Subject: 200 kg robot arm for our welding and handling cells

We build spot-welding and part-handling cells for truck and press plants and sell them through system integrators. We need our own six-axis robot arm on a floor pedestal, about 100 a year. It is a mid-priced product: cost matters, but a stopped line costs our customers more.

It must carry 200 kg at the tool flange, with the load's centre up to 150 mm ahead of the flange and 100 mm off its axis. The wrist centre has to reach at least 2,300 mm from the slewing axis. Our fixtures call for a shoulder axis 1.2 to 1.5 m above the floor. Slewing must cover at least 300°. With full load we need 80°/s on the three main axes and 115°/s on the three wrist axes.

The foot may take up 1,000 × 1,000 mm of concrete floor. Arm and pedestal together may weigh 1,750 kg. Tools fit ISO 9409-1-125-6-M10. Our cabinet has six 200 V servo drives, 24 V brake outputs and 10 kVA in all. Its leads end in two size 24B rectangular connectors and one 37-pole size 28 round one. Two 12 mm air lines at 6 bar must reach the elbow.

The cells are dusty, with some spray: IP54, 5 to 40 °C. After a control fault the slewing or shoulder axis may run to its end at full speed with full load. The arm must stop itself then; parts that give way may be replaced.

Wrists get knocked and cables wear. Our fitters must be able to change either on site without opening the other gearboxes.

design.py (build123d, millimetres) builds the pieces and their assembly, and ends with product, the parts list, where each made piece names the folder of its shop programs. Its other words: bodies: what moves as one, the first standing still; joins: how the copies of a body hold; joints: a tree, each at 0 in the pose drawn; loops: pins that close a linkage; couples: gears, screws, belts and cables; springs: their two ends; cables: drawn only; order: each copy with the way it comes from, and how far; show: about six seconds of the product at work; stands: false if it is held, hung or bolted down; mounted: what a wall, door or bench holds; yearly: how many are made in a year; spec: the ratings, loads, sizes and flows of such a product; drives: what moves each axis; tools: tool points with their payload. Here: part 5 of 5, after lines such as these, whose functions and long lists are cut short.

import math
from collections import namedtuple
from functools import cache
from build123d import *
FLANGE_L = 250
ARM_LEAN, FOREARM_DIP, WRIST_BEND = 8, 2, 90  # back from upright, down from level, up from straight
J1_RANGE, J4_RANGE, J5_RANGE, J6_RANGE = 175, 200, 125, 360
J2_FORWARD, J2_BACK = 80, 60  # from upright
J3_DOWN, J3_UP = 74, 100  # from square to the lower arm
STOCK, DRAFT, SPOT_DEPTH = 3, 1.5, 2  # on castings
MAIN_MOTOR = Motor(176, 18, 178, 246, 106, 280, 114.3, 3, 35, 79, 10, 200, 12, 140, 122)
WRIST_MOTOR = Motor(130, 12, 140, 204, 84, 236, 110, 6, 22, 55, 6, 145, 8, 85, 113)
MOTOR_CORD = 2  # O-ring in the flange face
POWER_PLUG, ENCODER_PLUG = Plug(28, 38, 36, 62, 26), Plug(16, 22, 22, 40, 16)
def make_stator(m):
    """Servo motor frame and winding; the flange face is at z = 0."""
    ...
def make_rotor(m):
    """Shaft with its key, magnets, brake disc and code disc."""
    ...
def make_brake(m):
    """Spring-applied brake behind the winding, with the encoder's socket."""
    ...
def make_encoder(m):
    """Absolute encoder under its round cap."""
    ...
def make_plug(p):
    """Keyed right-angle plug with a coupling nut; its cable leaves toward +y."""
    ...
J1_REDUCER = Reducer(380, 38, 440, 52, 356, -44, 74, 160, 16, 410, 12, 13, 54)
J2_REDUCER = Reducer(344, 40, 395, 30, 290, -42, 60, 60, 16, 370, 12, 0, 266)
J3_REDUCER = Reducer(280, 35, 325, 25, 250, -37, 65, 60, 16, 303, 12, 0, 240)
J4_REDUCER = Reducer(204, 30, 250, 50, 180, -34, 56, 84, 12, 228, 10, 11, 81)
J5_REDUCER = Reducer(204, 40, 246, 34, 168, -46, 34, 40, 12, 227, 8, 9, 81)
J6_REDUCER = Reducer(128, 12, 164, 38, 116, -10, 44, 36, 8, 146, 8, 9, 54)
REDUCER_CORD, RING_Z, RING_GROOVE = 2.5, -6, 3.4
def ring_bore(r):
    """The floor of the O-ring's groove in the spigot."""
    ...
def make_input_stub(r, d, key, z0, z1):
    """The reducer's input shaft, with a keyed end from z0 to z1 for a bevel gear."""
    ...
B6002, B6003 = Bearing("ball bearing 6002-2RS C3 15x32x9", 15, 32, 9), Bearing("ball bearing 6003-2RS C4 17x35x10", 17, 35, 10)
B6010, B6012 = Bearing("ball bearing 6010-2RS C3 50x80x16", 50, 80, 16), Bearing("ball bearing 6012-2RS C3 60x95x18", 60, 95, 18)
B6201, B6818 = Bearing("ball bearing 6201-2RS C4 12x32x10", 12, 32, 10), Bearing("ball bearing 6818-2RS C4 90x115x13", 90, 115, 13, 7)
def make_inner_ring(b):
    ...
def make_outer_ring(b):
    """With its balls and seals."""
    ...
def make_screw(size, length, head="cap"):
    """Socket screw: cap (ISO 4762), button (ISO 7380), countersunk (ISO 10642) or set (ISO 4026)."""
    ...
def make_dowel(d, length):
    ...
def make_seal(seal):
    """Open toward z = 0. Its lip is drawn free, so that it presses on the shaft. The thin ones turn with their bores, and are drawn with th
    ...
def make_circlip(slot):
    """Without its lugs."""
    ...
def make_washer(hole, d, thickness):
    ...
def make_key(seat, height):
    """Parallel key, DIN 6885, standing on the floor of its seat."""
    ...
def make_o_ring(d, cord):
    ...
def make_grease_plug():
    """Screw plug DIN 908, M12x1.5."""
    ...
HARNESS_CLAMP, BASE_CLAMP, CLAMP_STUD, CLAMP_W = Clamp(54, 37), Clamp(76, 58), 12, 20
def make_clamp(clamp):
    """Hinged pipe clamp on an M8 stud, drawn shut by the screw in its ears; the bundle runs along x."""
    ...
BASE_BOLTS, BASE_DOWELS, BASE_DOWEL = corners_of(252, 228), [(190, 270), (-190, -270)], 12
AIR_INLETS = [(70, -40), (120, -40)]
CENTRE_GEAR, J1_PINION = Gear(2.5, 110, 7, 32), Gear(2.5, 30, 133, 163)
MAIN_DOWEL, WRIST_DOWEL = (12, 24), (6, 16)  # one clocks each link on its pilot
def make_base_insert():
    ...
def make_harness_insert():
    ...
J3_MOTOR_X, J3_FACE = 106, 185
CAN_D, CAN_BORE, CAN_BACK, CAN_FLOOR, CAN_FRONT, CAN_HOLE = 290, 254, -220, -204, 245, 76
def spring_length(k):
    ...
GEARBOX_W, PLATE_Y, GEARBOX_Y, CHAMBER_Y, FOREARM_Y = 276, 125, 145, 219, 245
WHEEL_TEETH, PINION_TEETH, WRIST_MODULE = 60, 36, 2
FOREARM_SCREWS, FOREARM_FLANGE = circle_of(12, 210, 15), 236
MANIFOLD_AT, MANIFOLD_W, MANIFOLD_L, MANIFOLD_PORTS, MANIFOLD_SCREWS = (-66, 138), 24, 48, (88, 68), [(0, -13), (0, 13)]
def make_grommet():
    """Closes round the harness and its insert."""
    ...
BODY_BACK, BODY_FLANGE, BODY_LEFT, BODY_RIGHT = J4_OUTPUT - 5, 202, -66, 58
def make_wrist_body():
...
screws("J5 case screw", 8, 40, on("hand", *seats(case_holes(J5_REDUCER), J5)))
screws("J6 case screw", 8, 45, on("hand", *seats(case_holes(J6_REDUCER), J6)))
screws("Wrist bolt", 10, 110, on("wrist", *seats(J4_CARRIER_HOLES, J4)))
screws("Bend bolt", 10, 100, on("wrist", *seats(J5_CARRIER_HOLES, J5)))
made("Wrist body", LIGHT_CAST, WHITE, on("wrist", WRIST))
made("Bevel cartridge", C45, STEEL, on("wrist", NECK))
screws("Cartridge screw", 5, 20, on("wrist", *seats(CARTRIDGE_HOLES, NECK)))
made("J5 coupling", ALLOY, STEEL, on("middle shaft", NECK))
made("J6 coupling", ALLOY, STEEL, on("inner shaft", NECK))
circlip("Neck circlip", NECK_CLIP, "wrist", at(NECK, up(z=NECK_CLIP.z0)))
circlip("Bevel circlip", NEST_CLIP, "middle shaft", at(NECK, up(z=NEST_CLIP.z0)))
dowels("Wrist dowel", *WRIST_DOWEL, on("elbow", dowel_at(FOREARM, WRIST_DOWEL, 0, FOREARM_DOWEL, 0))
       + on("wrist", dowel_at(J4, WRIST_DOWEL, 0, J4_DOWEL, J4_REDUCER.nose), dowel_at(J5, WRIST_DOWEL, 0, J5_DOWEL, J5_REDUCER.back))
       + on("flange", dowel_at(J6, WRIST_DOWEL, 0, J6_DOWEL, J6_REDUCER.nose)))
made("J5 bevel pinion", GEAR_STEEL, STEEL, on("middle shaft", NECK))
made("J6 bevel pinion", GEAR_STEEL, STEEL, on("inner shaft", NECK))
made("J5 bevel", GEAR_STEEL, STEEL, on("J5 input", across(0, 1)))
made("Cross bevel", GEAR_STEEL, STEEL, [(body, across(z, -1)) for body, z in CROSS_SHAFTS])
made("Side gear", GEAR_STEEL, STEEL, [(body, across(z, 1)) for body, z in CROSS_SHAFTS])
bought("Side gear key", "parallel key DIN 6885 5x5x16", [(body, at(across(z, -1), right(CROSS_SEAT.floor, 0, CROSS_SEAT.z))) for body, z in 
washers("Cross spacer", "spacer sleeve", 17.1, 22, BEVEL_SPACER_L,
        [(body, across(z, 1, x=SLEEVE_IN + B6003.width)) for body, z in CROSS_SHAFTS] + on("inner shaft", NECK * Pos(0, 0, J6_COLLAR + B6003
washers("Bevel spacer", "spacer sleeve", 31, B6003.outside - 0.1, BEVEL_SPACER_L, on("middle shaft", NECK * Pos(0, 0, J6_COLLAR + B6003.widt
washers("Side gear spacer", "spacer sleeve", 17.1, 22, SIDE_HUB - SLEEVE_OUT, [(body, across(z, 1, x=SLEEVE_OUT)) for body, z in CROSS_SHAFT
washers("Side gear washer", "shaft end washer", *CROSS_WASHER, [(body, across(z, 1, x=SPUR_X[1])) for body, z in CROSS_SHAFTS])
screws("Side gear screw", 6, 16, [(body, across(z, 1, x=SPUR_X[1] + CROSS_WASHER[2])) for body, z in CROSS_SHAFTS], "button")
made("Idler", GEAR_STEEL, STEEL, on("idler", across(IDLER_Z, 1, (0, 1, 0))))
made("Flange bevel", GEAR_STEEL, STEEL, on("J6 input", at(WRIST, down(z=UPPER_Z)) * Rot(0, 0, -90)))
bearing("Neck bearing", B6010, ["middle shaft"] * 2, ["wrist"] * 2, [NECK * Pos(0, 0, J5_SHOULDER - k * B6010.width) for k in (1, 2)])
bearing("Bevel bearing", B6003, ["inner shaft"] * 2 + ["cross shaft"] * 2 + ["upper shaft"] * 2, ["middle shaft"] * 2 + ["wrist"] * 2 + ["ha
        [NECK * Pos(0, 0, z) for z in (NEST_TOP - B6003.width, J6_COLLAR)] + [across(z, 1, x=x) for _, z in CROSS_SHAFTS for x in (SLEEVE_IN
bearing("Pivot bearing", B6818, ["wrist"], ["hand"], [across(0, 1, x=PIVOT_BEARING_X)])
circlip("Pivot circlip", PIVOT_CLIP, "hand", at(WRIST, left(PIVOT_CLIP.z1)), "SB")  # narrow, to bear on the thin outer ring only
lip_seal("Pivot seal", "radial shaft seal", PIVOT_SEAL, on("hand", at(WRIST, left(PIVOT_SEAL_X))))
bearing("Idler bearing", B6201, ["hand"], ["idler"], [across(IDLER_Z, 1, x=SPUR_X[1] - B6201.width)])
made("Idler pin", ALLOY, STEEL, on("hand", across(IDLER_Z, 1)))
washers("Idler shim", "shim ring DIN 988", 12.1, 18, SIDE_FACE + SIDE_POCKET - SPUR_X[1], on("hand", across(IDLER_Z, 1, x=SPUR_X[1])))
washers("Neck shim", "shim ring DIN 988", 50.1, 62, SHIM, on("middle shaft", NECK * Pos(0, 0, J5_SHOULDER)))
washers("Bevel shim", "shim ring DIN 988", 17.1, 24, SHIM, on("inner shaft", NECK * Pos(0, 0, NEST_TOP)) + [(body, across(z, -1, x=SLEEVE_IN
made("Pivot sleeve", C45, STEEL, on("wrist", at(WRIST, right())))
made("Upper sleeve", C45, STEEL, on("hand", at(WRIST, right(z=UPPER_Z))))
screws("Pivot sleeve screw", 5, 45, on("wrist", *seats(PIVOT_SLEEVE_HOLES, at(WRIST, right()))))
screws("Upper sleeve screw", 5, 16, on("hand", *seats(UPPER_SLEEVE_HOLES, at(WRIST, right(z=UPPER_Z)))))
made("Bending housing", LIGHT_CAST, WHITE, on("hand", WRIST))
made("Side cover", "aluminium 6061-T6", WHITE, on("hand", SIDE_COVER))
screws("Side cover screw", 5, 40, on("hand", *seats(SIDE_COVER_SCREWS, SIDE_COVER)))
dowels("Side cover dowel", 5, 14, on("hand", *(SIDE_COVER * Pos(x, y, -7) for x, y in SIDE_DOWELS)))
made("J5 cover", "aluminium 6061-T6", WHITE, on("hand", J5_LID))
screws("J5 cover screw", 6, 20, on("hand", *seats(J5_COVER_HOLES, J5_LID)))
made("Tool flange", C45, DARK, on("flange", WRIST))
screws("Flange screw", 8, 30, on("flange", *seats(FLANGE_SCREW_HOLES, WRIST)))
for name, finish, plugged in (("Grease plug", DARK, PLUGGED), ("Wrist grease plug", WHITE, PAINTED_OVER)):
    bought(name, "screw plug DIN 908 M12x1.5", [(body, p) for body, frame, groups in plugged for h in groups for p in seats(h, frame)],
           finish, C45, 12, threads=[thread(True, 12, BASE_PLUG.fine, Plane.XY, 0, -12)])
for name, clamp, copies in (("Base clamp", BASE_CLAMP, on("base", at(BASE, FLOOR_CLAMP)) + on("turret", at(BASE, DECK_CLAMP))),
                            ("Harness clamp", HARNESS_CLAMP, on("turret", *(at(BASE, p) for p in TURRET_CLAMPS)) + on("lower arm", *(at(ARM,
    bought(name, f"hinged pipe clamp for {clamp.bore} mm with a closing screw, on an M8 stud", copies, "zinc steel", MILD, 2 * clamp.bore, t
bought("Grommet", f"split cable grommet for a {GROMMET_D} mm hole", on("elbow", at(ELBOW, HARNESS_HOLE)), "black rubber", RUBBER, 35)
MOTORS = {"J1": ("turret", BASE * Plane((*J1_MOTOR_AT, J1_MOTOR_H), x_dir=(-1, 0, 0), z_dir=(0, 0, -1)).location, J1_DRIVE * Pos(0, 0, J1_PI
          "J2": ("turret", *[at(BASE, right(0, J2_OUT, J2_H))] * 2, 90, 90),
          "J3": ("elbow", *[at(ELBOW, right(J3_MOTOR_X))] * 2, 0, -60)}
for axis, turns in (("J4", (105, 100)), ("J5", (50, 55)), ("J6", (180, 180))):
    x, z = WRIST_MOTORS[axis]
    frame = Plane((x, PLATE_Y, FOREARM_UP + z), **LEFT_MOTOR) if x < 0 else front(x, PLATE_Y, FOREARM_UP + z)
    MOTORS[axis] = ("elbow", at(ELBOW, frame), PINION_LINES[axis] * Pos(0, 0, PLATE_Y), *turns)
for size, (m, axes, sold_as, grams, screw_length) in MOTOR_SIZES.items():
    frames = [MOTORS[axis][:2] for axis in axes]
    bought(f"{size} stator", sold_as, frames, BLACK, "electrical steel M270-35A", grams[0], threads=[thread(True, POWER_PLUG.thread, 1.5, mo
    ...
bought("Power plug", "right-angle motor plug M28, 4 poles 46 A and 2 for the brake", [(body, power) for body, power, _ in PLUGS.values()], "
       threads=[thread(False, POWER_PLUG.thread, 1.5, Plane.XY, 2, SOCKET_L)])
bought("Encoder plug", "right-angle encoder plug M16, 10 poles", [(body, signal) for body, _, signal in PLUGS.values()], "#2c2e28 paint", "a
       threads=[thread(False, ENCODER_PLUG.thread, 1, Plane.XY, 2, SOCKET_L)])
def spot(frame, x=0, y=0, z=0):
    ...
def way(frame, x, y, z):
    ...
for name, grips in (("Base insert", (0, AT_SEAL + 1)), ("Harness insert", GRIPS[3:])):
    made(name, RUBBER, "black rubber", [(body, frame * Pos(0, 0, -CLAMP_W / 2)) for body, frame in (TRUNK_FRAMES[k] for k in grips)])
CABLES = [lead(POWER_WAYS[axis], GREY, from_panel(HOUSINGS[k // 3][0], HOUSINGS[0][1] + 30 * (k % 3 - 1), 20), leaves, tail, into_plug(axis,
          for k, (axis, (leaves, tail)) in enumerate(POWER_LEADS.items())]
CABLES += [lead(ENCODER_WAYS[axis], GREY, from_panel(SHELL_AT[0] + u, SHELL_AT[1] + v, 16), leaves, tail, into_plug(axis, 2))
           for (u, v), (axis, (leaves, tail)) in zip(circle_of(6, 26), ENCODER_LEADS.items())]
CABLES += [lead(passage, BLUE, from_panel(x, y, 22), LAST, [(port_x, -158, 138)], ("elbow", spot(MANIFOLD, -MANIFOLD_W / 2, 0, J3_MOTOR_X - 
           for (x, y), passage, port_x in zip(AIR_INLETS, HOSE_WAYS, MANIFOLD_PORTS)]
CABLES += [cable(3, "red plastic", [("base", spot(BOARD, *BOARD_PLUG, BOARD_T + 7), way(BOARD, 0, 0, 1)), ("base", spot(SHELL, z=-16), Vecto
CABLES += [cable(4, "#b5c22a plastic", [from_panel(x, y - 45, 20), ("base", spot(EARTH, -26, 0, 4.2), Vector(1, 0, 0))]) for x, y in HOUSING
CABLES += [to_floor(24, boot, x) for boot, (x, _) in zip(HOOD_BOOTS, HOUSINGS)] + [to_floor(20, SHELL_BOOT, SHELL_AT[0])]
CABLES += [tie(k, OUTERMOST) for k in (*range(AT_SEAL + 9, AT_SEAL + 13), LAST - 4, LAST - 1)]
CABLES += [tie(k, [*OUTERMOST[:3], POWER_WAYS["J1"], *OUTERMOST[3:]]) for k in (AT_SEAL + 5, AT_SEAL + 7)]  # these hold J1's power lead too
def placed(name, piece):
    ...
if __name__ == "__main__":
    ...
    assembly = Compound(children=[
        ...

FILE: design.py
        *placed("J6 reducer input", make_input_stub(J6_REDUCER, J6_STUB, FLANGE_BEVEL_WAY.w, UPPER_Z - SMALL_FACE - J6_FACE + 1, UPPER_Z - FLANGE_BEVEL_HUB - J6_FACE)),  # J6 reducer input
        *placed("J6 reducer ring", make_o_ring(ring_bore(J6_REDUCER), REDUCER_CORD)),  # J6 reducer ring
        *placed("J4 case screw", make_screw(*SCREWS["J4 case screw"])),  # J4 case screw
        *placed("J5 case screw", make_screw(*SCREWS["J5 case screw"])),  # J5 case screw
        *placed("J6 case screw", make_screw(*SCREWS["J6 case screw"])),  # J6 case screw
        *placed("Wrist bolt", make_screw(*SCREWS["Wrist bolt"])),  # Wrist bolt
        *placed("Bend bolt", make_screw(*SCREWS["Bend bolt"])),  # Bend bolt
        *placed("Wrist body", make_wrist_body()),  # Wrist body
        *placed("Bevel cartridge", make_cartridge()),  # Bevel cartridge
        *placed("Cartridge screw", make_screw(*SCREWS["Cartridge screw"])),  # Cartridge screw
        *placed("J5 coupling", make_j5_coupling()),  # J5 coupling
        *placed("J6 coupling", make_j6_coupling()),  # J6 coupling
        *placed("Neck circlip", make_circlip(NECK_CLIP)),  # Neck circlip
        *placed("Bevel circlip", make_circlip(NEST_CLIP)),  # Bevel circlip
        *placed("Wrist dowel", make_dowel(*WRIST_DOWEL)),  # Wrist dowel
        *placed("J5 bevel pinion", make_j5_bevel_pinion()),  # J5 bevel pinion
        *placed("J6 bevel pinion", make_j6_bevel_pinion()),  # J6 bevel pinion
        *placed("J5 bevel", make_j5_bevel()),  # J5 bevel
        *placed("Cross bevel", make_cross_bevel()),  # Cross bevel
        *placed("Side gear", make_side_gear()),  # Side gear
        *placed("Side gear key", make_key(CROSS_SEAT, 5)),  # Side gear key
        *placed("Cross spacer", make_washer(*WASHERS["Cross spacer"])),  # Cross spacer
        *placed("Bevel spacer", make_washer(*WASHERS["Bevel spacer"])),  # Bevel spacer
        *placed("Side gear spacer", make_washer(*WASHERS["Side gear spacer"])),  # Side gear spacer
        *placed("Side gear washer", make_washer(*WASHERS["Side gear washer"])),  # Side gear washer
        *placed("Side gear screw", make_screw(*SCREWS["Side gear screw"])),  # Side gear screw
        *placed("Idler", make_idler()),  # Idler
        *placed("Flange bevel", make_flange_bevel()),  # Flange bevel
        *placed("Neck bearing inner", make_inner_ring(B6010)),  # Neck bearing inner
        *placed("Neck bearing outer", make_outer_ring(B6010)),  # Neck bearing outer
        *placed("Bevel bearing inner", make_inner_ring(B6003)),  # Bevel bearing inner
        *placed("Bevel bearing outer", make_outer_ring(B6003)),  # Bevel bearing outer
        *placed("Pivot bearing inner", make_inner_ring(B6818)),  # Pivot bearing inner
        *placed("Pivot bearing outer", make_outer_ring(B6818)),  # Pivot bearing outer
        *placed("Pivot circlip", make_circlip(PIVOT_CLIP)),  # Pivot circlip
        *placed("Pivot seal", make_seal(PIVOT_SEAL)),  # Pivot seal
        *placed("Idler bearing inner", make_inner_ring(B6201)),  # Idler bearing inner
        *placed("Idler bearing outer", make_outer_ring(B6201)),  # Idler bearing outer
        *placed("Idler pin", make_idler_pin()),  # Idler pin
        *placed("Idler shim", make_washer(*WASHERS["Idler shim"])),  # Idler shim
        *placed("Neck shim", make_washer(*WASHERS["Neck shim"])),  # Neck shim
        *placed("Bevel shim", make_washer(*WASHERS["Bevel shim"])),  # Bevel shim
        *placed("Pivot sleeve", make_pivot_sleeve()),  # Pivot sleeve
        *placed("Upper sleeve", make_upper_sleeve()),  # Upper sleeve
        *placed("Pivot sleeve screw", make_screw(*SCREWS["Pivot sleeve screw"])),  # Pivot sleeve screw
        *placed("Upper sleeve screw", make_screw(*SCREWS["Upper sleeve screw"])),  # Upper sleeve screw
        *placed("Bending housing", make_bending_housing()),  # Bending housing
        *placed("Side cover", make_side_cover()),  # Side cover
        *placed("Side cover screw", make_screw(*SCREWS["Side cover screw"])),  # Side cover screw
        *placed("Side cover dowel", make_dowel(5, 14)),  # Side cover dowel
        *placed("J5 cover", make_j5_cover()),  # J5 cover
        *placed("J5 cover screw", make_screw(*SCREWS["J5 cover screw"])),  # J5 cover screw
        *placed("Tool flange", make_tool_flange()),  # Tool flange
        *placed("Flange screw", make_screw(*SCREWS["Flange screw"])),  # Flange screw
        *placed("Grease plug", make_grease_plug()),  # Grease plug
        *placed("Wrist grease plug", make_grease_plug()),  # Wrist grease plug
        *placed("Base clamp", make_clamp(BASE_CLAMP)),  # Base clamp
        *placed("Harness clamp", make_clamp(HARNESS_CLAMP)),  # Harness clamp
        *placed("Grommet", make_grommet()),  # Grommet
        *placed("Base insert", make_base_insert()),  # Base insert
        *placed("Harness insert", make_harness_insert()),  # Harness insert
        *placed("Main stator", make_stator(MAIN_MOTOR)),  # Main stator
        *placed("Main rotor", make_rotor(MAIN_MOTOR)),  # Main rotor
        *placed("Main brake", make_brake(MAIN_MOTOR)),  # Main brake
        *placed("Main encoder", make_encoder(MAIN_MOTOR)),  # Main encoder
        *placed("Main motor ring", make_o_ring(MAIN_MOTOR.ring + 0.6, MOTOR_CORD)),  # Main motor ring
        *placed("Main motor screw", make_screw(*SCREWS["Main motor screw"])),  # Main motor screw
        *placed("Wrist stator", make_stator(WRIST_MOTOR)),  # Wrist stator
        *placed("Wrist rotor", make_rotor(WRIST_MOTOR)),  # Wrist rotor
        *placed("Wrist brake", make_brake(WRIST_MOTOR)),  # Wrist brake
        *placed("Wrist encoder", make_encoder(WRIST_MOTOR)),  # Wrist encoder
        *placed("Wrist motor ring", make_o_ring(WRIST_MOTOR.ring + 0.6, MOTOR_CORD)),  # Wrist motor ring
        *placed("Wrist motor screw", make_screw(*SCREWS["Wrist motor screw"])),  # Wrist motor screw
        *placed("Power plug", make_plug(POWER_PLUG)),  # Power plug
        *placed("Encoder plug", make_plug(ENCODER_PLUG)),  # Encoder plug
    ])


def c(name, *numbers):
    """The names of a piece's copies, or of those with these numbers."""
    return [f"{name}-{k}" for k in numbers or range(1, len(COPIES[name]) + 1)]


def rings(name, *numbers):
    return c(f"{name} inner", *numbers) + c(f"{name} outer", *numbers)


def unit(axis):
    return [f"{axis} reducer {part}-1" for part in ("case", "carrier", "input")]


def put(copies, frame=None, direction=(0, 0, 1), travel=0):
    return {"put": copies, **({"from": [round(v, 4) for v in way(frame, *direction)], "travel": travel} if frame else {})}


def fit(name, *numbers, travel=None):
    """Brings copies in along their own z; those that share a direction go in one step."""
    steps = {}
    for copy in c(name, *numbers):
        frame = COPIES[name][int(copy.rpartition("-")[2]) - 1][1]
        step = put([], frame, travel=travel or (SCREWS[name][1] + 5 if name in SCREWS else 60))
        steps.setdefault(tuple(round(v, 2) + 0 for v in step["from"]), step)["put"].append(copy)
    return list(steps.values())


def from_side(name, side, travel, *numbers):
    """Brings copies in from the side, and then along their own z."""
    return [{"put": c(name, k), "path": [list(way(COPIES[name][k - 1][1], *Z) * travel), list(side)]} for k in numbers]


def group(name, *steps):
    return {"group": name, "steps": list(steps)}


X, Y, Z, NX, NZ = (1, 0, 0), (0, 1, 0), (0, 0, 1), (-1, 0, 0), (0, 0, -1)


def ringed(axis, frame, dowel, direction=Z):
    """A reducer with its O-ring on, and the dowel in its carrier."""
    return [put(unit(axis)), *(put([ring], frame, NZ, 50) for ring in c(f"{axis} reducer ring")), put(dowel, frame, direction, 20)]

def motor_steps(axis, *pinion):
    """A motor gets its ring and pinion, goes on, and is screwed down and plugged."""
    size, n = ("Main", int(axis[1])) if axis < "J4" else ("Wrist", int(axis[1]) - 3)
    frame, k = MOTORS[axis][1], int(axis[1])
    return [group(f"{axis} motor", put([f"{size} {part}-{n}" for part in ("stator", "rotor", "brake", "encoder")]), put(c(f"{size} motor ring", n), frame, Z, 90), *pinion),
            put([f"@{axis} motor"], frame, NZ, 200), *fit(f"{size} motor screw", *range(4 * n - 3, 4 * n + 1), travel=280),
            *fit("Power plug", k, travel=14), *fit("Encoder plug", k, travel=14)]


def sleeve_steps(name, sleeve, n):
    """A cross bevel in its sleeve, with two bearings and their spacer."""
    return group(name, put(c(sleeve)), put(rings("Bevel bearing", 2 * n + 1), WRIST, NX, 15), put(c("Bevel shim", n + 1), WRIST, NX, 10), put(c("Cross bevel", n), WRIST, NX, 90),
                 put(c("Cross spacer", n), WRIST, X, 70), put(rings("Bevel bearing", 2 * n + 2), WRIST, X, 35), put(c("Side gear spacer", n), WRIST, X, 25), *fit("Side gear key", n, travel=8))


ORDER = [
    # pedestal, base and connector box
    put(c("Foot plate")), put(c("Column"), BASE, Z, 50), put(c("Gusset"), BASE, Z, 50), put(c("Top plate"), BASE, Z, 50), *fit("Base dowel", travel=20),
    group("base", put(c("Base")), *fit("Floor cover"), *fit("Floor screw"), *fit("Grease plug", 13, travel=20), *fit("Stop post", travel=190), *fit("Post lock screw", travel=30)),
    put(["@base"], BASE, Z, 60), *fit("Base washer", 1, 2, 3, 4), *fit("Base bolt"),
    *(step for k, (_, y) in enumerate(BASE_BOLTS, 1) for step in from_side("Base washer", (0, y, 0), 40, k + 4) + from_side("Base nut", (0, y, 0), 40, k)),
    *fit("Eye bolt", travel=25), *fit("Bracket pad", 1, 2, 3, 4), *fit("Pad screw", *range(1, 9)),
    group("panel", put(c("Connector panel")), *(put(c("Bulkhead housing", k) + c("Connector hood", k) + c("Hood gland", k) + c("Hood boot", k), PANEL, Z, 30) for k in (1, 2)),
          put(c("Encoder socket") + c("Encoder trunk plug") + c("Trunk plug boot"), PANEL, Z, 30), *fit("Connector screw"), *fit("Air inlet", travel=30), *fit("Air inlet nut", travel=25)),
    {"put": c("Base clamp", 1), "path": [[0, 0, CLAMP_STUD + 2], [0, -250, 0]]}, put(c("Base insert", 1), BASE, (0, -1, 0), 250), *fit("Earth lug", travel=200), *fit("Earth screw"),
    *fit("Panel gasket"), *fit("Panel spacer", travel=10), put(["@panel"], PANEL, Z, 40), *fit("Panel screw"),
    *fit("Lid gasket"), *fit("Lid spacer", travel=10), group("lid", put(c("Box lid")), put(c("Stand off"), LID, Z, 12), *fit("Battery board"), *fit("Board screw")), put(["@lid"], LID, Z, 40), *fit("Lid screw"),
    # J1
    group("J1 reducer", *ringed("J1", J1, c("Carrier dowel", 1)), put(c("Guard tube"), J1, NZ, 220), *fit("Guard screw"), put(c("Guard bush"), J1, NZ, 30)), put(["@J1 reducer"], J1, Z, 80), *fit("J1 case screw"),
    put(c("Centre gear"), J1, Z, 90), *fit("Centre gear screw"), put(rings("Centre bearing"), J1, Z, 50),
    group("turret", put(c("Turret")), put(c("Guard seal"), J1, NZ, 100), *fit("Stop pin", travel=80)), put(["@turret"], J1, Z, 120),
    *fit("Turret washer"), *fit("Turret bolt"),
    *fit("Stop screw"), *fit("Grease plug", 1, 2, 3, 4, travel=20), *fit("Harness clamp", 1, 2, travel=15), *fit("Harness insert", 1, 2, travel=25),
    *fit("Harness seal", travel=30), {"put": c("Base clamp", 2), "path": [[-CLAMP_STUD - 2, 0, 0], [0, 0, 70], [-350, 0, 0]]},
    {"put": c("Base insert", 2), "path": [[0, 0, 70], [-350, 0, 0]]},
    *fit("Buffer", travel=20), *fit("Rear buffer", travel=20), *fit("Buffer screw", travel=65), *fit("Cable bracket", travel=10), *fit("Bracket screw"),
    group("J1 pinion", put(c("J1 pinion")), put(rings("Pinion bearing"), J1_DRIVE, NZ, 110)),
    *motor_steps("J1", put(["@J1 pinion"], J1_DRIVE, Z, 80), *fit("J1 set screw")),
    # J2 and the lower arm
    group("J2 reducer", *ringed("J2", J2, c("Carrier dowel", 2))), put(["@J2 reducer"], J2, Z, 90), *fit("J2 case screw"),
    put(c("Lower arm"), ARM, X, 150), *fit("Shoulder bolt"), *fit("Harness clamp", 3, 4, travel=15), *fit("Harness insert", 3, 4, travel=25), *motor_steps("J2"),
    # the balancer is closed in a press; jack screws hold its rod out until the crank pin is in
    group("balancer rod", put(c("Balancer rod")), put(c("Guide bush"), ROD, NZ, 50), put(c("Piston"), ROD, NZ, 70), *fit("Piston lock screw", travel=20)),
    group("can cap", put(c("Can cap")), put(c("Rod bush"), CAN, NZ, 70), put(c("Rod wiper"), CAN, Z, 15)), group("can lid", put(c("Can lid")), put(c("Guide rod"), CAN, Z, 40)),
    group("rod eye", put(c("Rod eye")), put(rings("Eye bearing"), ROD, X, 50), *fit("Eye spacer", travel=10)),
    group("balancer", put(c("Balancer can")), *fit("Trunnion bush", travel=30), put(["@can lid"], CAN, NZ, 320), *fit("Can lid screw"), put(["@balancer rod"], CAN, Z, 460),
          *(put(c(name), CAN, Z, 520) for name in SPRING_NAMES), put(["@can cap"], CAN, Z, 130), *fit("Cap screw"), put(["@rod eye"], ROD, Z, 60), *fit("Eye lock screw", travel=15)),
    *(group(f"trunnion {k}", put(c("Trunnion", k)), put(c("Trunnion ring", k), frame, NZ, 35)) for k, frame in enumerate(TRUNNIONS, 1)),
    put(["@balancer"], CAN, NZ, 750), *(put([f"@trunnion {k}"], frame, Z, 80) for k, frame in enumerate(TRUNNIONS, 1)), *fit("Trunnion screw"),
    *fit("Crank pin", travel=120), *fit("Crank pin screw"), *fit("Grease nipple", travel=10), *fit("Jack plug", travel=25),
    # J3
    group("J3 reducer", *ringed("J3", J3, c("Carrier dowel", 3))),
    group("elbow", put(c("Elbow housing")), put(["@J3 reducer"], J3, Z, 90), *fit("J3 case screw"), put(rings("Outer shaft bearing"), ELBOW, Y, 30),
          *fit("Grease plug", 5, 6, 7, 8, travel=20), *fit("Grommet", travel=25), put(c("Harness insert", 5), ELBOW, Y, 30),
          *fit("Bracket pad", 5, 6), *fit("Pad screw", *range(9, 13)), *fit("Air manifold"), *fit("Manifold screw")),
    put(["@elbow"], ELBOW, NX, 120), *fit("Elbow bolt"), *fit("Hub cover", travel=30), *fit("Hub cover screw"), *motor_steps("J3"),
    # the three shafts get their wheels in a press, and go into the gearbox from behind, one inside the other; the forearm goes on over them
    group("inner shaft", put(c("Inner shaft")), *fit("Shaft key", 2, travel=10), put(c("J6 wheel"), NECK, NZ, 50)),
    group("middle shaft", put(c("Middle shaft")), put(c("Inner shaft seal"), NECK, NZ, 10), put(rings("Middle shaft bearing"), NECK, NZ, 60)),
    group("shafts", put(c("J4 wheel")), put(c("Outer shaft"), NECK, Z, 80), put(c("Middle shaft seal"), NECK, NZ, 30), put(c("Steady bearing"), NECK, Z, 30), put(["@middle shaft"], NECK, NZ, 950),
          put(c("Middle shaft circlip"), NECK, NZ, 50), put(c("J5 wheel spacer"), NECK, NZ, 50), *fit("Shaft key", 1, travel=10), put(c("J5 wheel"), NECK, NZ, 50), put(["@inner shaft"], NECK, NZ, 1000)),
    put(["@shafts"], NECK, NZ, 1000), put(c("Outer shaft circlip"), NECK, Z, 900), *fit("Motor plate dowel", travel=15), put(c("Motor plate"), NECK, NZ, 30), *fit("Motor plate screw"),
    put(rings("Inner shaft bearing"), NECK, NZ, 30), *fit("Inner shaft circlip", travel=20), *fit("Inner shaft washer", travel=20), *fit("Inner shaft screw", travel=25), *fit("End cap", travel=15),
    group("forearm", put(c("Forearm")), put(c("J4 seal"), NECK, Z, 70), put(c("Forearm seal"), NECK, NZ, 30), *fit("Wrist grease plug", 1, 2, travel=20),
          put(c("Wrist dowel", 1), NECK, NZ, 15)),
    put(["@forearm"], NECK, Z, 900),
    *(step for name in ("Forearm washer", "Forearm screw") for k, (x, y) in enumerate(FOREARM_SCREWS, 1) for step in from_side(name, way(FOREARM, x, y, 0) * 80, 50, k)),
    # bearings go into their bores first; each pinion is then pressed through the inner rings into its coupling, which backs them
    group("J6 bevel pinion", put(c("J6 bevel pinion")), put(c("Bevel shim", 1), NECK, NZ, 110)),
    group("bevel pinions", put(c("J5 bevel pinion")), put(rings("Bevel bearing", 2), NECK, Z, 80), put(c("Bevel spacer"), NECK, Z, 70), put(c("Cross spacer", 3), NECK, Z, 70),
          put(rings("Bevel bearing", 1), NECK, Z, 40), put(c("Bevel circlip"), NECK, Z, 20),
          put(["@J6 bevel pinion"], NECK, Z, 120), put(c("J6 coupling"), NECK, NZ, 80), put(c("Neck shim"), NECK, NZ, 95)),
    group("cartridge", put(c("Bevel cartridge")), *(put(rings("Neck bearing", k), NECK, Z, 50) for k in (2, 1)), put(c("Neck circlip"), NECK, Z, 20),
          put(["@bevel pinions"], NECK, Z, 130), put(c("J5 coupling"), NECK, NZ, 230)),
    group("J4 reducer", *ringed("J4", J4, c("Wrist dowel", 2))),
    group("wrist", put(c("Wrist body")), *fit("Grease plug", 9, 10, travel=20), put(["@cartridge"], NECK, NZ, 300), *fit("Cartridge screw"), put(["@J4 reducer"], NECK, NZ, 30), *fit("Wrist bolt")),
    put(["@wrist"], NECK, Z, 320), *fit("J4 case screw"),
    *(step for k, axis in enumerate(PINION_LINES) for step in motor_steps(axis, put(c(f"{axis} pinion"), NECK, Z, 60), *fit("Pinion set screw", k + 1))),
    # the fork goes round the wrist body; reducers and sleeves close it
    group("fork", put(c("Bending housing")), put(rings("Pivot bearing"), WRIST, NX, 220), put(c("Pivot circlip"), WRIST, NX, 220), put(c("Pivot seal"), WRIST, NX, 220)),
    put(["@fork"], WRIST, Z, 230), *fit("Wrist grease plug", 3, 4, travel=20),
    group("J5 reducer", *ringed("J5", J5, c("Wrist dowel", 3), NZ), put(c("J5 bevel"), J5, NZ, 30)), put(["@J5 reducer"], J5, Z, 100), *fit("J5 case screw"), *fit("Bend bolt"),
    *fit("J5 cover", travel=20), *fit("J5 cover screw"),
    sleeve_steps("pivot sleeve", "Pivot sleeve", 1), put(["@pivot sleeve"], WRIST, X, 90), *fit("Pivot sleeve screw"),
    sleeve_steps("upper sleeve", "Upper sleeve", 2), put(["@upper sleeve"], WRIST, X, 90), *fit("Upper sleeve screw"),
    put(c("Side gear"), WRIST, X, 30), *fit("Side gear washer", travel=10), *fit("Side gear screw"),
    group("idler", put(c("Idler")), put(rings("Idler bearing"), WRIST, X, 15), put(c("Idler pin"), WRIST, NX, 35), put(c("Idler shim"), WRIST, X, 15)),
    group("side cover", put(c("Side cover")), put(["@idler"], WRIST, NX, 35), *fit("Grease plug", 11, 12, travel=20)),
    *fit("Side cover dowel", travel=12), put(["@side cover"], WRIST, X, 30), *fit("Side cover screw"),
    group("J6 reducer", *ringed("J6", J6, c("Wrist dowel", 4)), put(c("Flange bevel"), J6, NZ, 25)), put(["@J6 reducer"], J6, Z, 50), *fit("J6 case screw"),
    *fit("Tool flange", travel=15), *fit("Flange screw"),
]


def pressed(*pairs):
    return [[a if "-" in a else f"{a}-1", b if "-" in b else f"{b}-1", "press"] for a, b in pairs]


def seated(name, shaft, housing, k=1):
    return pressed((f"{name} inner-{k}", shaft), (f"{name} outer-{k}", housing))


JOINS = [
    # MAG fillet welds
    ["Column-1", "Foot plate-1", "weld"], ["Top plate-1", "Column-1", "weld"], *([g, other, "weld"] for g in c("Gusset") for other in ("Column-1", "Foot plate-1")),
    *([insert, clamp, "clamp"] for size in ("Base", "Harness") for insert, clamp in zip(c(f"{size} insert"), c(f"{size} clamp"))),
    # Dowels, keys, seals and the push-fitted rings of bearings are drawn at their nominal sizes: their grip is in their own tolerances
    *pressed(("Grommet", "Elbow housing"), ("Harness insert-5", "Grommet"), ("Guard bush", "Guard tube"),
             *((d, "Top plate") for d in c("Base dowel")), *((s, "Box lid") for s in c("Stand off")), ("Guard seal", "Turret"),
             *((b, "Balancer can") for b in c("Trunnion bush")), ("Rod bush", "Can cap"), ("Guide rod", "Can lid"), ("Guide bush", "Balancer rod"),
             ("Eye bearing outer", "Rod eye"), *((d, "Elbow housing") for d in c("Motor plate dowel")), *((d, "Bending housing") for d in c("Side cover dowel")),
             ("J4 wheel", "Outer shaft"), ("Steady bearing", "Outer shaft"), ("J4 seal", "Forearm"), ("Forearm seal", "Forearm"), ("Middle shaft seal", "Outer shaft"),
             ("Inner shaft seal", "Middle shaft"), ("End cap", "Motor plate"), ("Pivot seal", "Bending housing"),
             ("Shaft key-1", "Middle shaft"), ("Shaft key-2", "Inner shaft"), ("J5 wheel", "Middle shaft"), ("J6 wheel", "Inner shaft"),
             ("J5 coupling", "J5 bevel pinion"), ("J6 coupling", "J6 bevel pinion"), ("Rod wiper", "Can cap"), ("Harness seal", "Guard tube"), ("Wrist dowel-1", "Forearm"),
             *((d, f"J{k} reducer carrier") for k, d in enumerate(c("Carrier dowel") + c("Wrist dowel", 2, 3, 4), 1)),
             ("J5 bevel", "J5 reducer input"), ("Flange bevel", "J6 reducer input"), ("Idler pin", "Side cover"),
             *((f"{name}-{k}", f"Cross bevel-{k}") for name in ("Side gear", "Side gear key") for k in (1, 2))),
    *pressed(("Centre bearing inner", "Centre gear"), ("Pivot bearing outer", "Bending housing")), *seated("Pinion bearing", "J1 pinion", "Turret"),
    *seated("Outer shaft bearing", "J4 wheel", "Elbow housing"), *seated("Middle shaft bearing", "Middle shaft", "J4 wheel"),
    *seated("Inner shaft bearing", "Inner shaft", "Motor plate"), *seated("Idler bearing", "Idler pin", "Idler"),
    *(join for k in (1, 2) for join in seated("Neck bearing", "J5 bevel pinion", "Bevel cartridge", k) + seated("Bevel bearing", "J6 bevel pinion", "J5 bevel pinion", k)
      + seated("Bevel bearing", "Cross bevel-1", "Pivot sleeve", k + 2) + seated("Bevel bearing", "Cross bevel-2", "Upper sleeve", k + 4)),
]


def hinge(name, parent, child, frame, axis=Z, limits=None):
    return {"name": name, "type": "hinge", "on": parent, "moves": child, "at": list(frame.position), "axis": list(way(frame, *axis)), **({"range": limits} if limits else {})}


def idle(body, parent, frame, axis=Z):
    """The hinge of a shaft that follows an axis."""
    return hinge(body, parent, body, frame, axis)


def couple(follows, drive, ratio, follower, driver, **more):
    return {"follows": follows, "drive": drive, "ratio": ratio, "between": [f"{n}" if "-" in n else f"{n}-1" for n in (follower, driver)], **more}


def reduced(follows, axis, ratio):
    return couple(follows, axis, ratio, f"{axis} reducer input", f"{axis} reducer carrier", unit=True)


def drive(axis, rated, peak, speed, **more):
    size, n = ("Main", int(axis[1])) if axis < "J4" else ("Wrist", int(axis[1]) - 3)
    return {"joint": axis, "by": [f"{size} stator-{n}", f"{size} rotor-{n}"], "rated": rated, "peak": peak, "speed": speed, "brake": True, **more}


BODIES = {"base": []}
for name, copies in COPIES.items():
    for copy, (body, _) in zip(c(name), copies):
        BODIES.setdefault(body, []).append(copy)
ELBOW_ANGLE = ARM_LEAN + FOREARM_DIP
SPUR = -WHEEL_TEETH / PINION_TEETH

product = {
    "name": "Six-axis industrial robot arm, 200 kg, on its pedestal",
    "yearly": 100,
    "pieces": PIECES,
    "bodies": BODIES,
    "joins": JOINS,
    "joints": [
        hinge("J1", "base", "turret", J1, Z, [-J1_RANGE, J1_RANGE]),
        hinge("J2", "turret", "lower arm", J2, Z, [-J2_FORWARD - ARM_LEAN, J2_BACK - ARM_LEAN]),
        hinge("J3", "lower arm", "elbow", J3, Z, [ELBOW_ANGLE - J3_DOWN, ELBOW_ANGLE + J3_UP]),
        hinge("J4", "elbow", "wrist", J4, Z, [-J4_RANGE, J4_RANGE]),
        hinge("J5", "wrist", "hand", WRIST, X, [-J5_RANGE - WRIST_BEND, J5_RANGE - WRIST_BEND]),
        hinge("J6", "hand", "flange", J6, Z, [-J6_RANGE, J6_RANGE]),
        hinge("balancer swing", "turret", "can", CAN, X),
        {"name": "balancer stroke", "type": "slide", "on": "can", "moves": "rod", "at": list(spot(CAN, z=CAN_FRONT)), "axis": list(way(CAN, *Z)), "range": [-3, 205]},
        idle("centre gear", "turret", J1_GEAR), idle("J1 rotor", "turret", J1_DRIVE, NZ), idle("J2 rotor", "turret", J2), idle("J3 rotor", "elbow", J3),
        *(idle(f"{axis} rotor", "elbow", line * Pos(0, 0, PLATE_Y), NZ) for axis, line in PINION_LINES.items()),
        idle("outer shaft", "elbow", J4, NZ), idle("middle shaft", "wrist", NECK * Pos(0, 0, -60), NZ), idle("inner shaft", "elbow", DRIVE_LINE * Pos(0, 0, GEARBOX_Y), NZ),
        idle("J5 input", "hand", J5), idle("cross shaft", "wrist", across(0, 1, x=BODY_RIGHT)), idle("idler", "hand", across(IDLER_Z, 1, x=SPUR_X[0])),
        idle("upper shaft", "hand", across(UPPER_Z, 1, x=BODY_RIGHT)), idle("J6 input", "hand", J6),
    ],
    "loops": [{"between": ["rod", "lower arm"], "at": list(CRANK), "axis": [1, 0, 0]}],
    "couples": [
        reduced("centre gear", "J1", J1_REDUCER.ratio), couple("J1 rotor", "centre gear", -CENTRE_GEAR.teeth / J1_PINION.teeth, "J1 pinion", "Centre gear"),
        reduced("J2 rotor", "J2", J2_REDUCER.ratio), reduced("J3 rotor", "J3", -J3_REDUCER.ratio),
        reduced("outer shaft", "J4", -J4_REDUCER.ratio), couple("J4 rotor", "outer shaft", SPUR, "J4 pinion", "J4 wheel"),
        # the J5 reducer's case turns and its carrier stands: against the case, the input makes one turn more
        reduced("J5 input", "J5", J5_REDUCER.ratio + 1), couple("middle shaft", "J5 input", -J5_REDUCER.ratio / (J5_REDUCER.ratio + 1), "J5 bevel pinion", "J5 bevel"),
        couple("J5 rotor", "middle shaft", SPUR, "J5 pinion", "J5 wheel"),
        reduced("J6 input", "J6", J6_REDUCER.ratio), couple("upper shaft", "J6 input", -1, "Cross bevel-2", "Flange bevel"), couple("idler", "upper shaft", -1, "Idler", "Side gear-2"),
        couple("cross shaft", "idler", -1, "Side gear-1", "Idler"), couple("inner shaft", "cross shaft", -1, "J6 bevel pinion", "Cross bevel-1"),
        couple("J6 rotor", "inner shaft", SPUR, "J6 pinion", "J6 wheel"),
    ],

    # Torques are the lesser of the reducer's rating and of motor x ratio x 0.85. J6 goes with J4 as well as with J5
    "drives": [drive("J1", 3136, 7840, 100), drive("J2", 5390, 13475, 90), drive("J3", 4890, 12250, 95),
               drive("J4", 980, 2450, 130), drive("J5", 1078, 2695, 130, **{"with": "J4"}), drive("J6", 560, 1400, 200, **{"with": "J5"})],
    "tools": [{"on": "Tool flange-1", "at": list(spot(WRIST, z=FLANGE_L)), "payload_kg": 200}],
    "springs": [{"copy": f"{name}-1", "from": ["rod", list(foot.position)], "to": ["can", list(spot(foot, z=spring_length(k)))]}
                for k, (name, foot) in enumerate(zip(SPRING_NAMES, SPRING_FEET))],
    "cables": CABLES,
    "order": ORDER,
    "show": [{"move": {"J1": 60, "J2": -50, "J3": 5, "J5": -140}, "seconds": 1.8}, {"move": {"J4": 80, "J6": 200}, "seconds": 1},
             {"move": {"J1": -60, "J2": -25, "J3": -20, "J4": -60, "J5": -60, "J6": -180}, "seconds": 2.2},
             {"move": {"J1": 0, "J2": 0, "J3": 0, "J4": 0, "J5": 0, "J6": 0}, "seconds": 1.3}],
    "stands": False,
    "mounted": ["Foot plate-1"],
    "spec": {"grams": 1560000, "volts": 200, "watts": 10000, "ip": 54, "mates": [["Tool flange-1", "PCD 125"]],
             "flows": [{"of": "air", "bar": 6, "in": list(spot(PANEL_FACE, x, y, 18)), "out": list(spot(PANEL_FACE, x, y, -20)), "bore": 8} for x, y in AIR_INLETS]
             + [{"of": "air", "bar": 6, "in": list(spot(MANIFOLD, 2 - MANIFOLD_W / 2, 0, z)), "out": list(spot(MANIFOLD, MANIFOLD_W / 2 - 2, 0, z)), "bore": 8}
                for z in (J3_MOTOR_X - STOCK - x for x in MANIFOLD_PORTS)]},
}
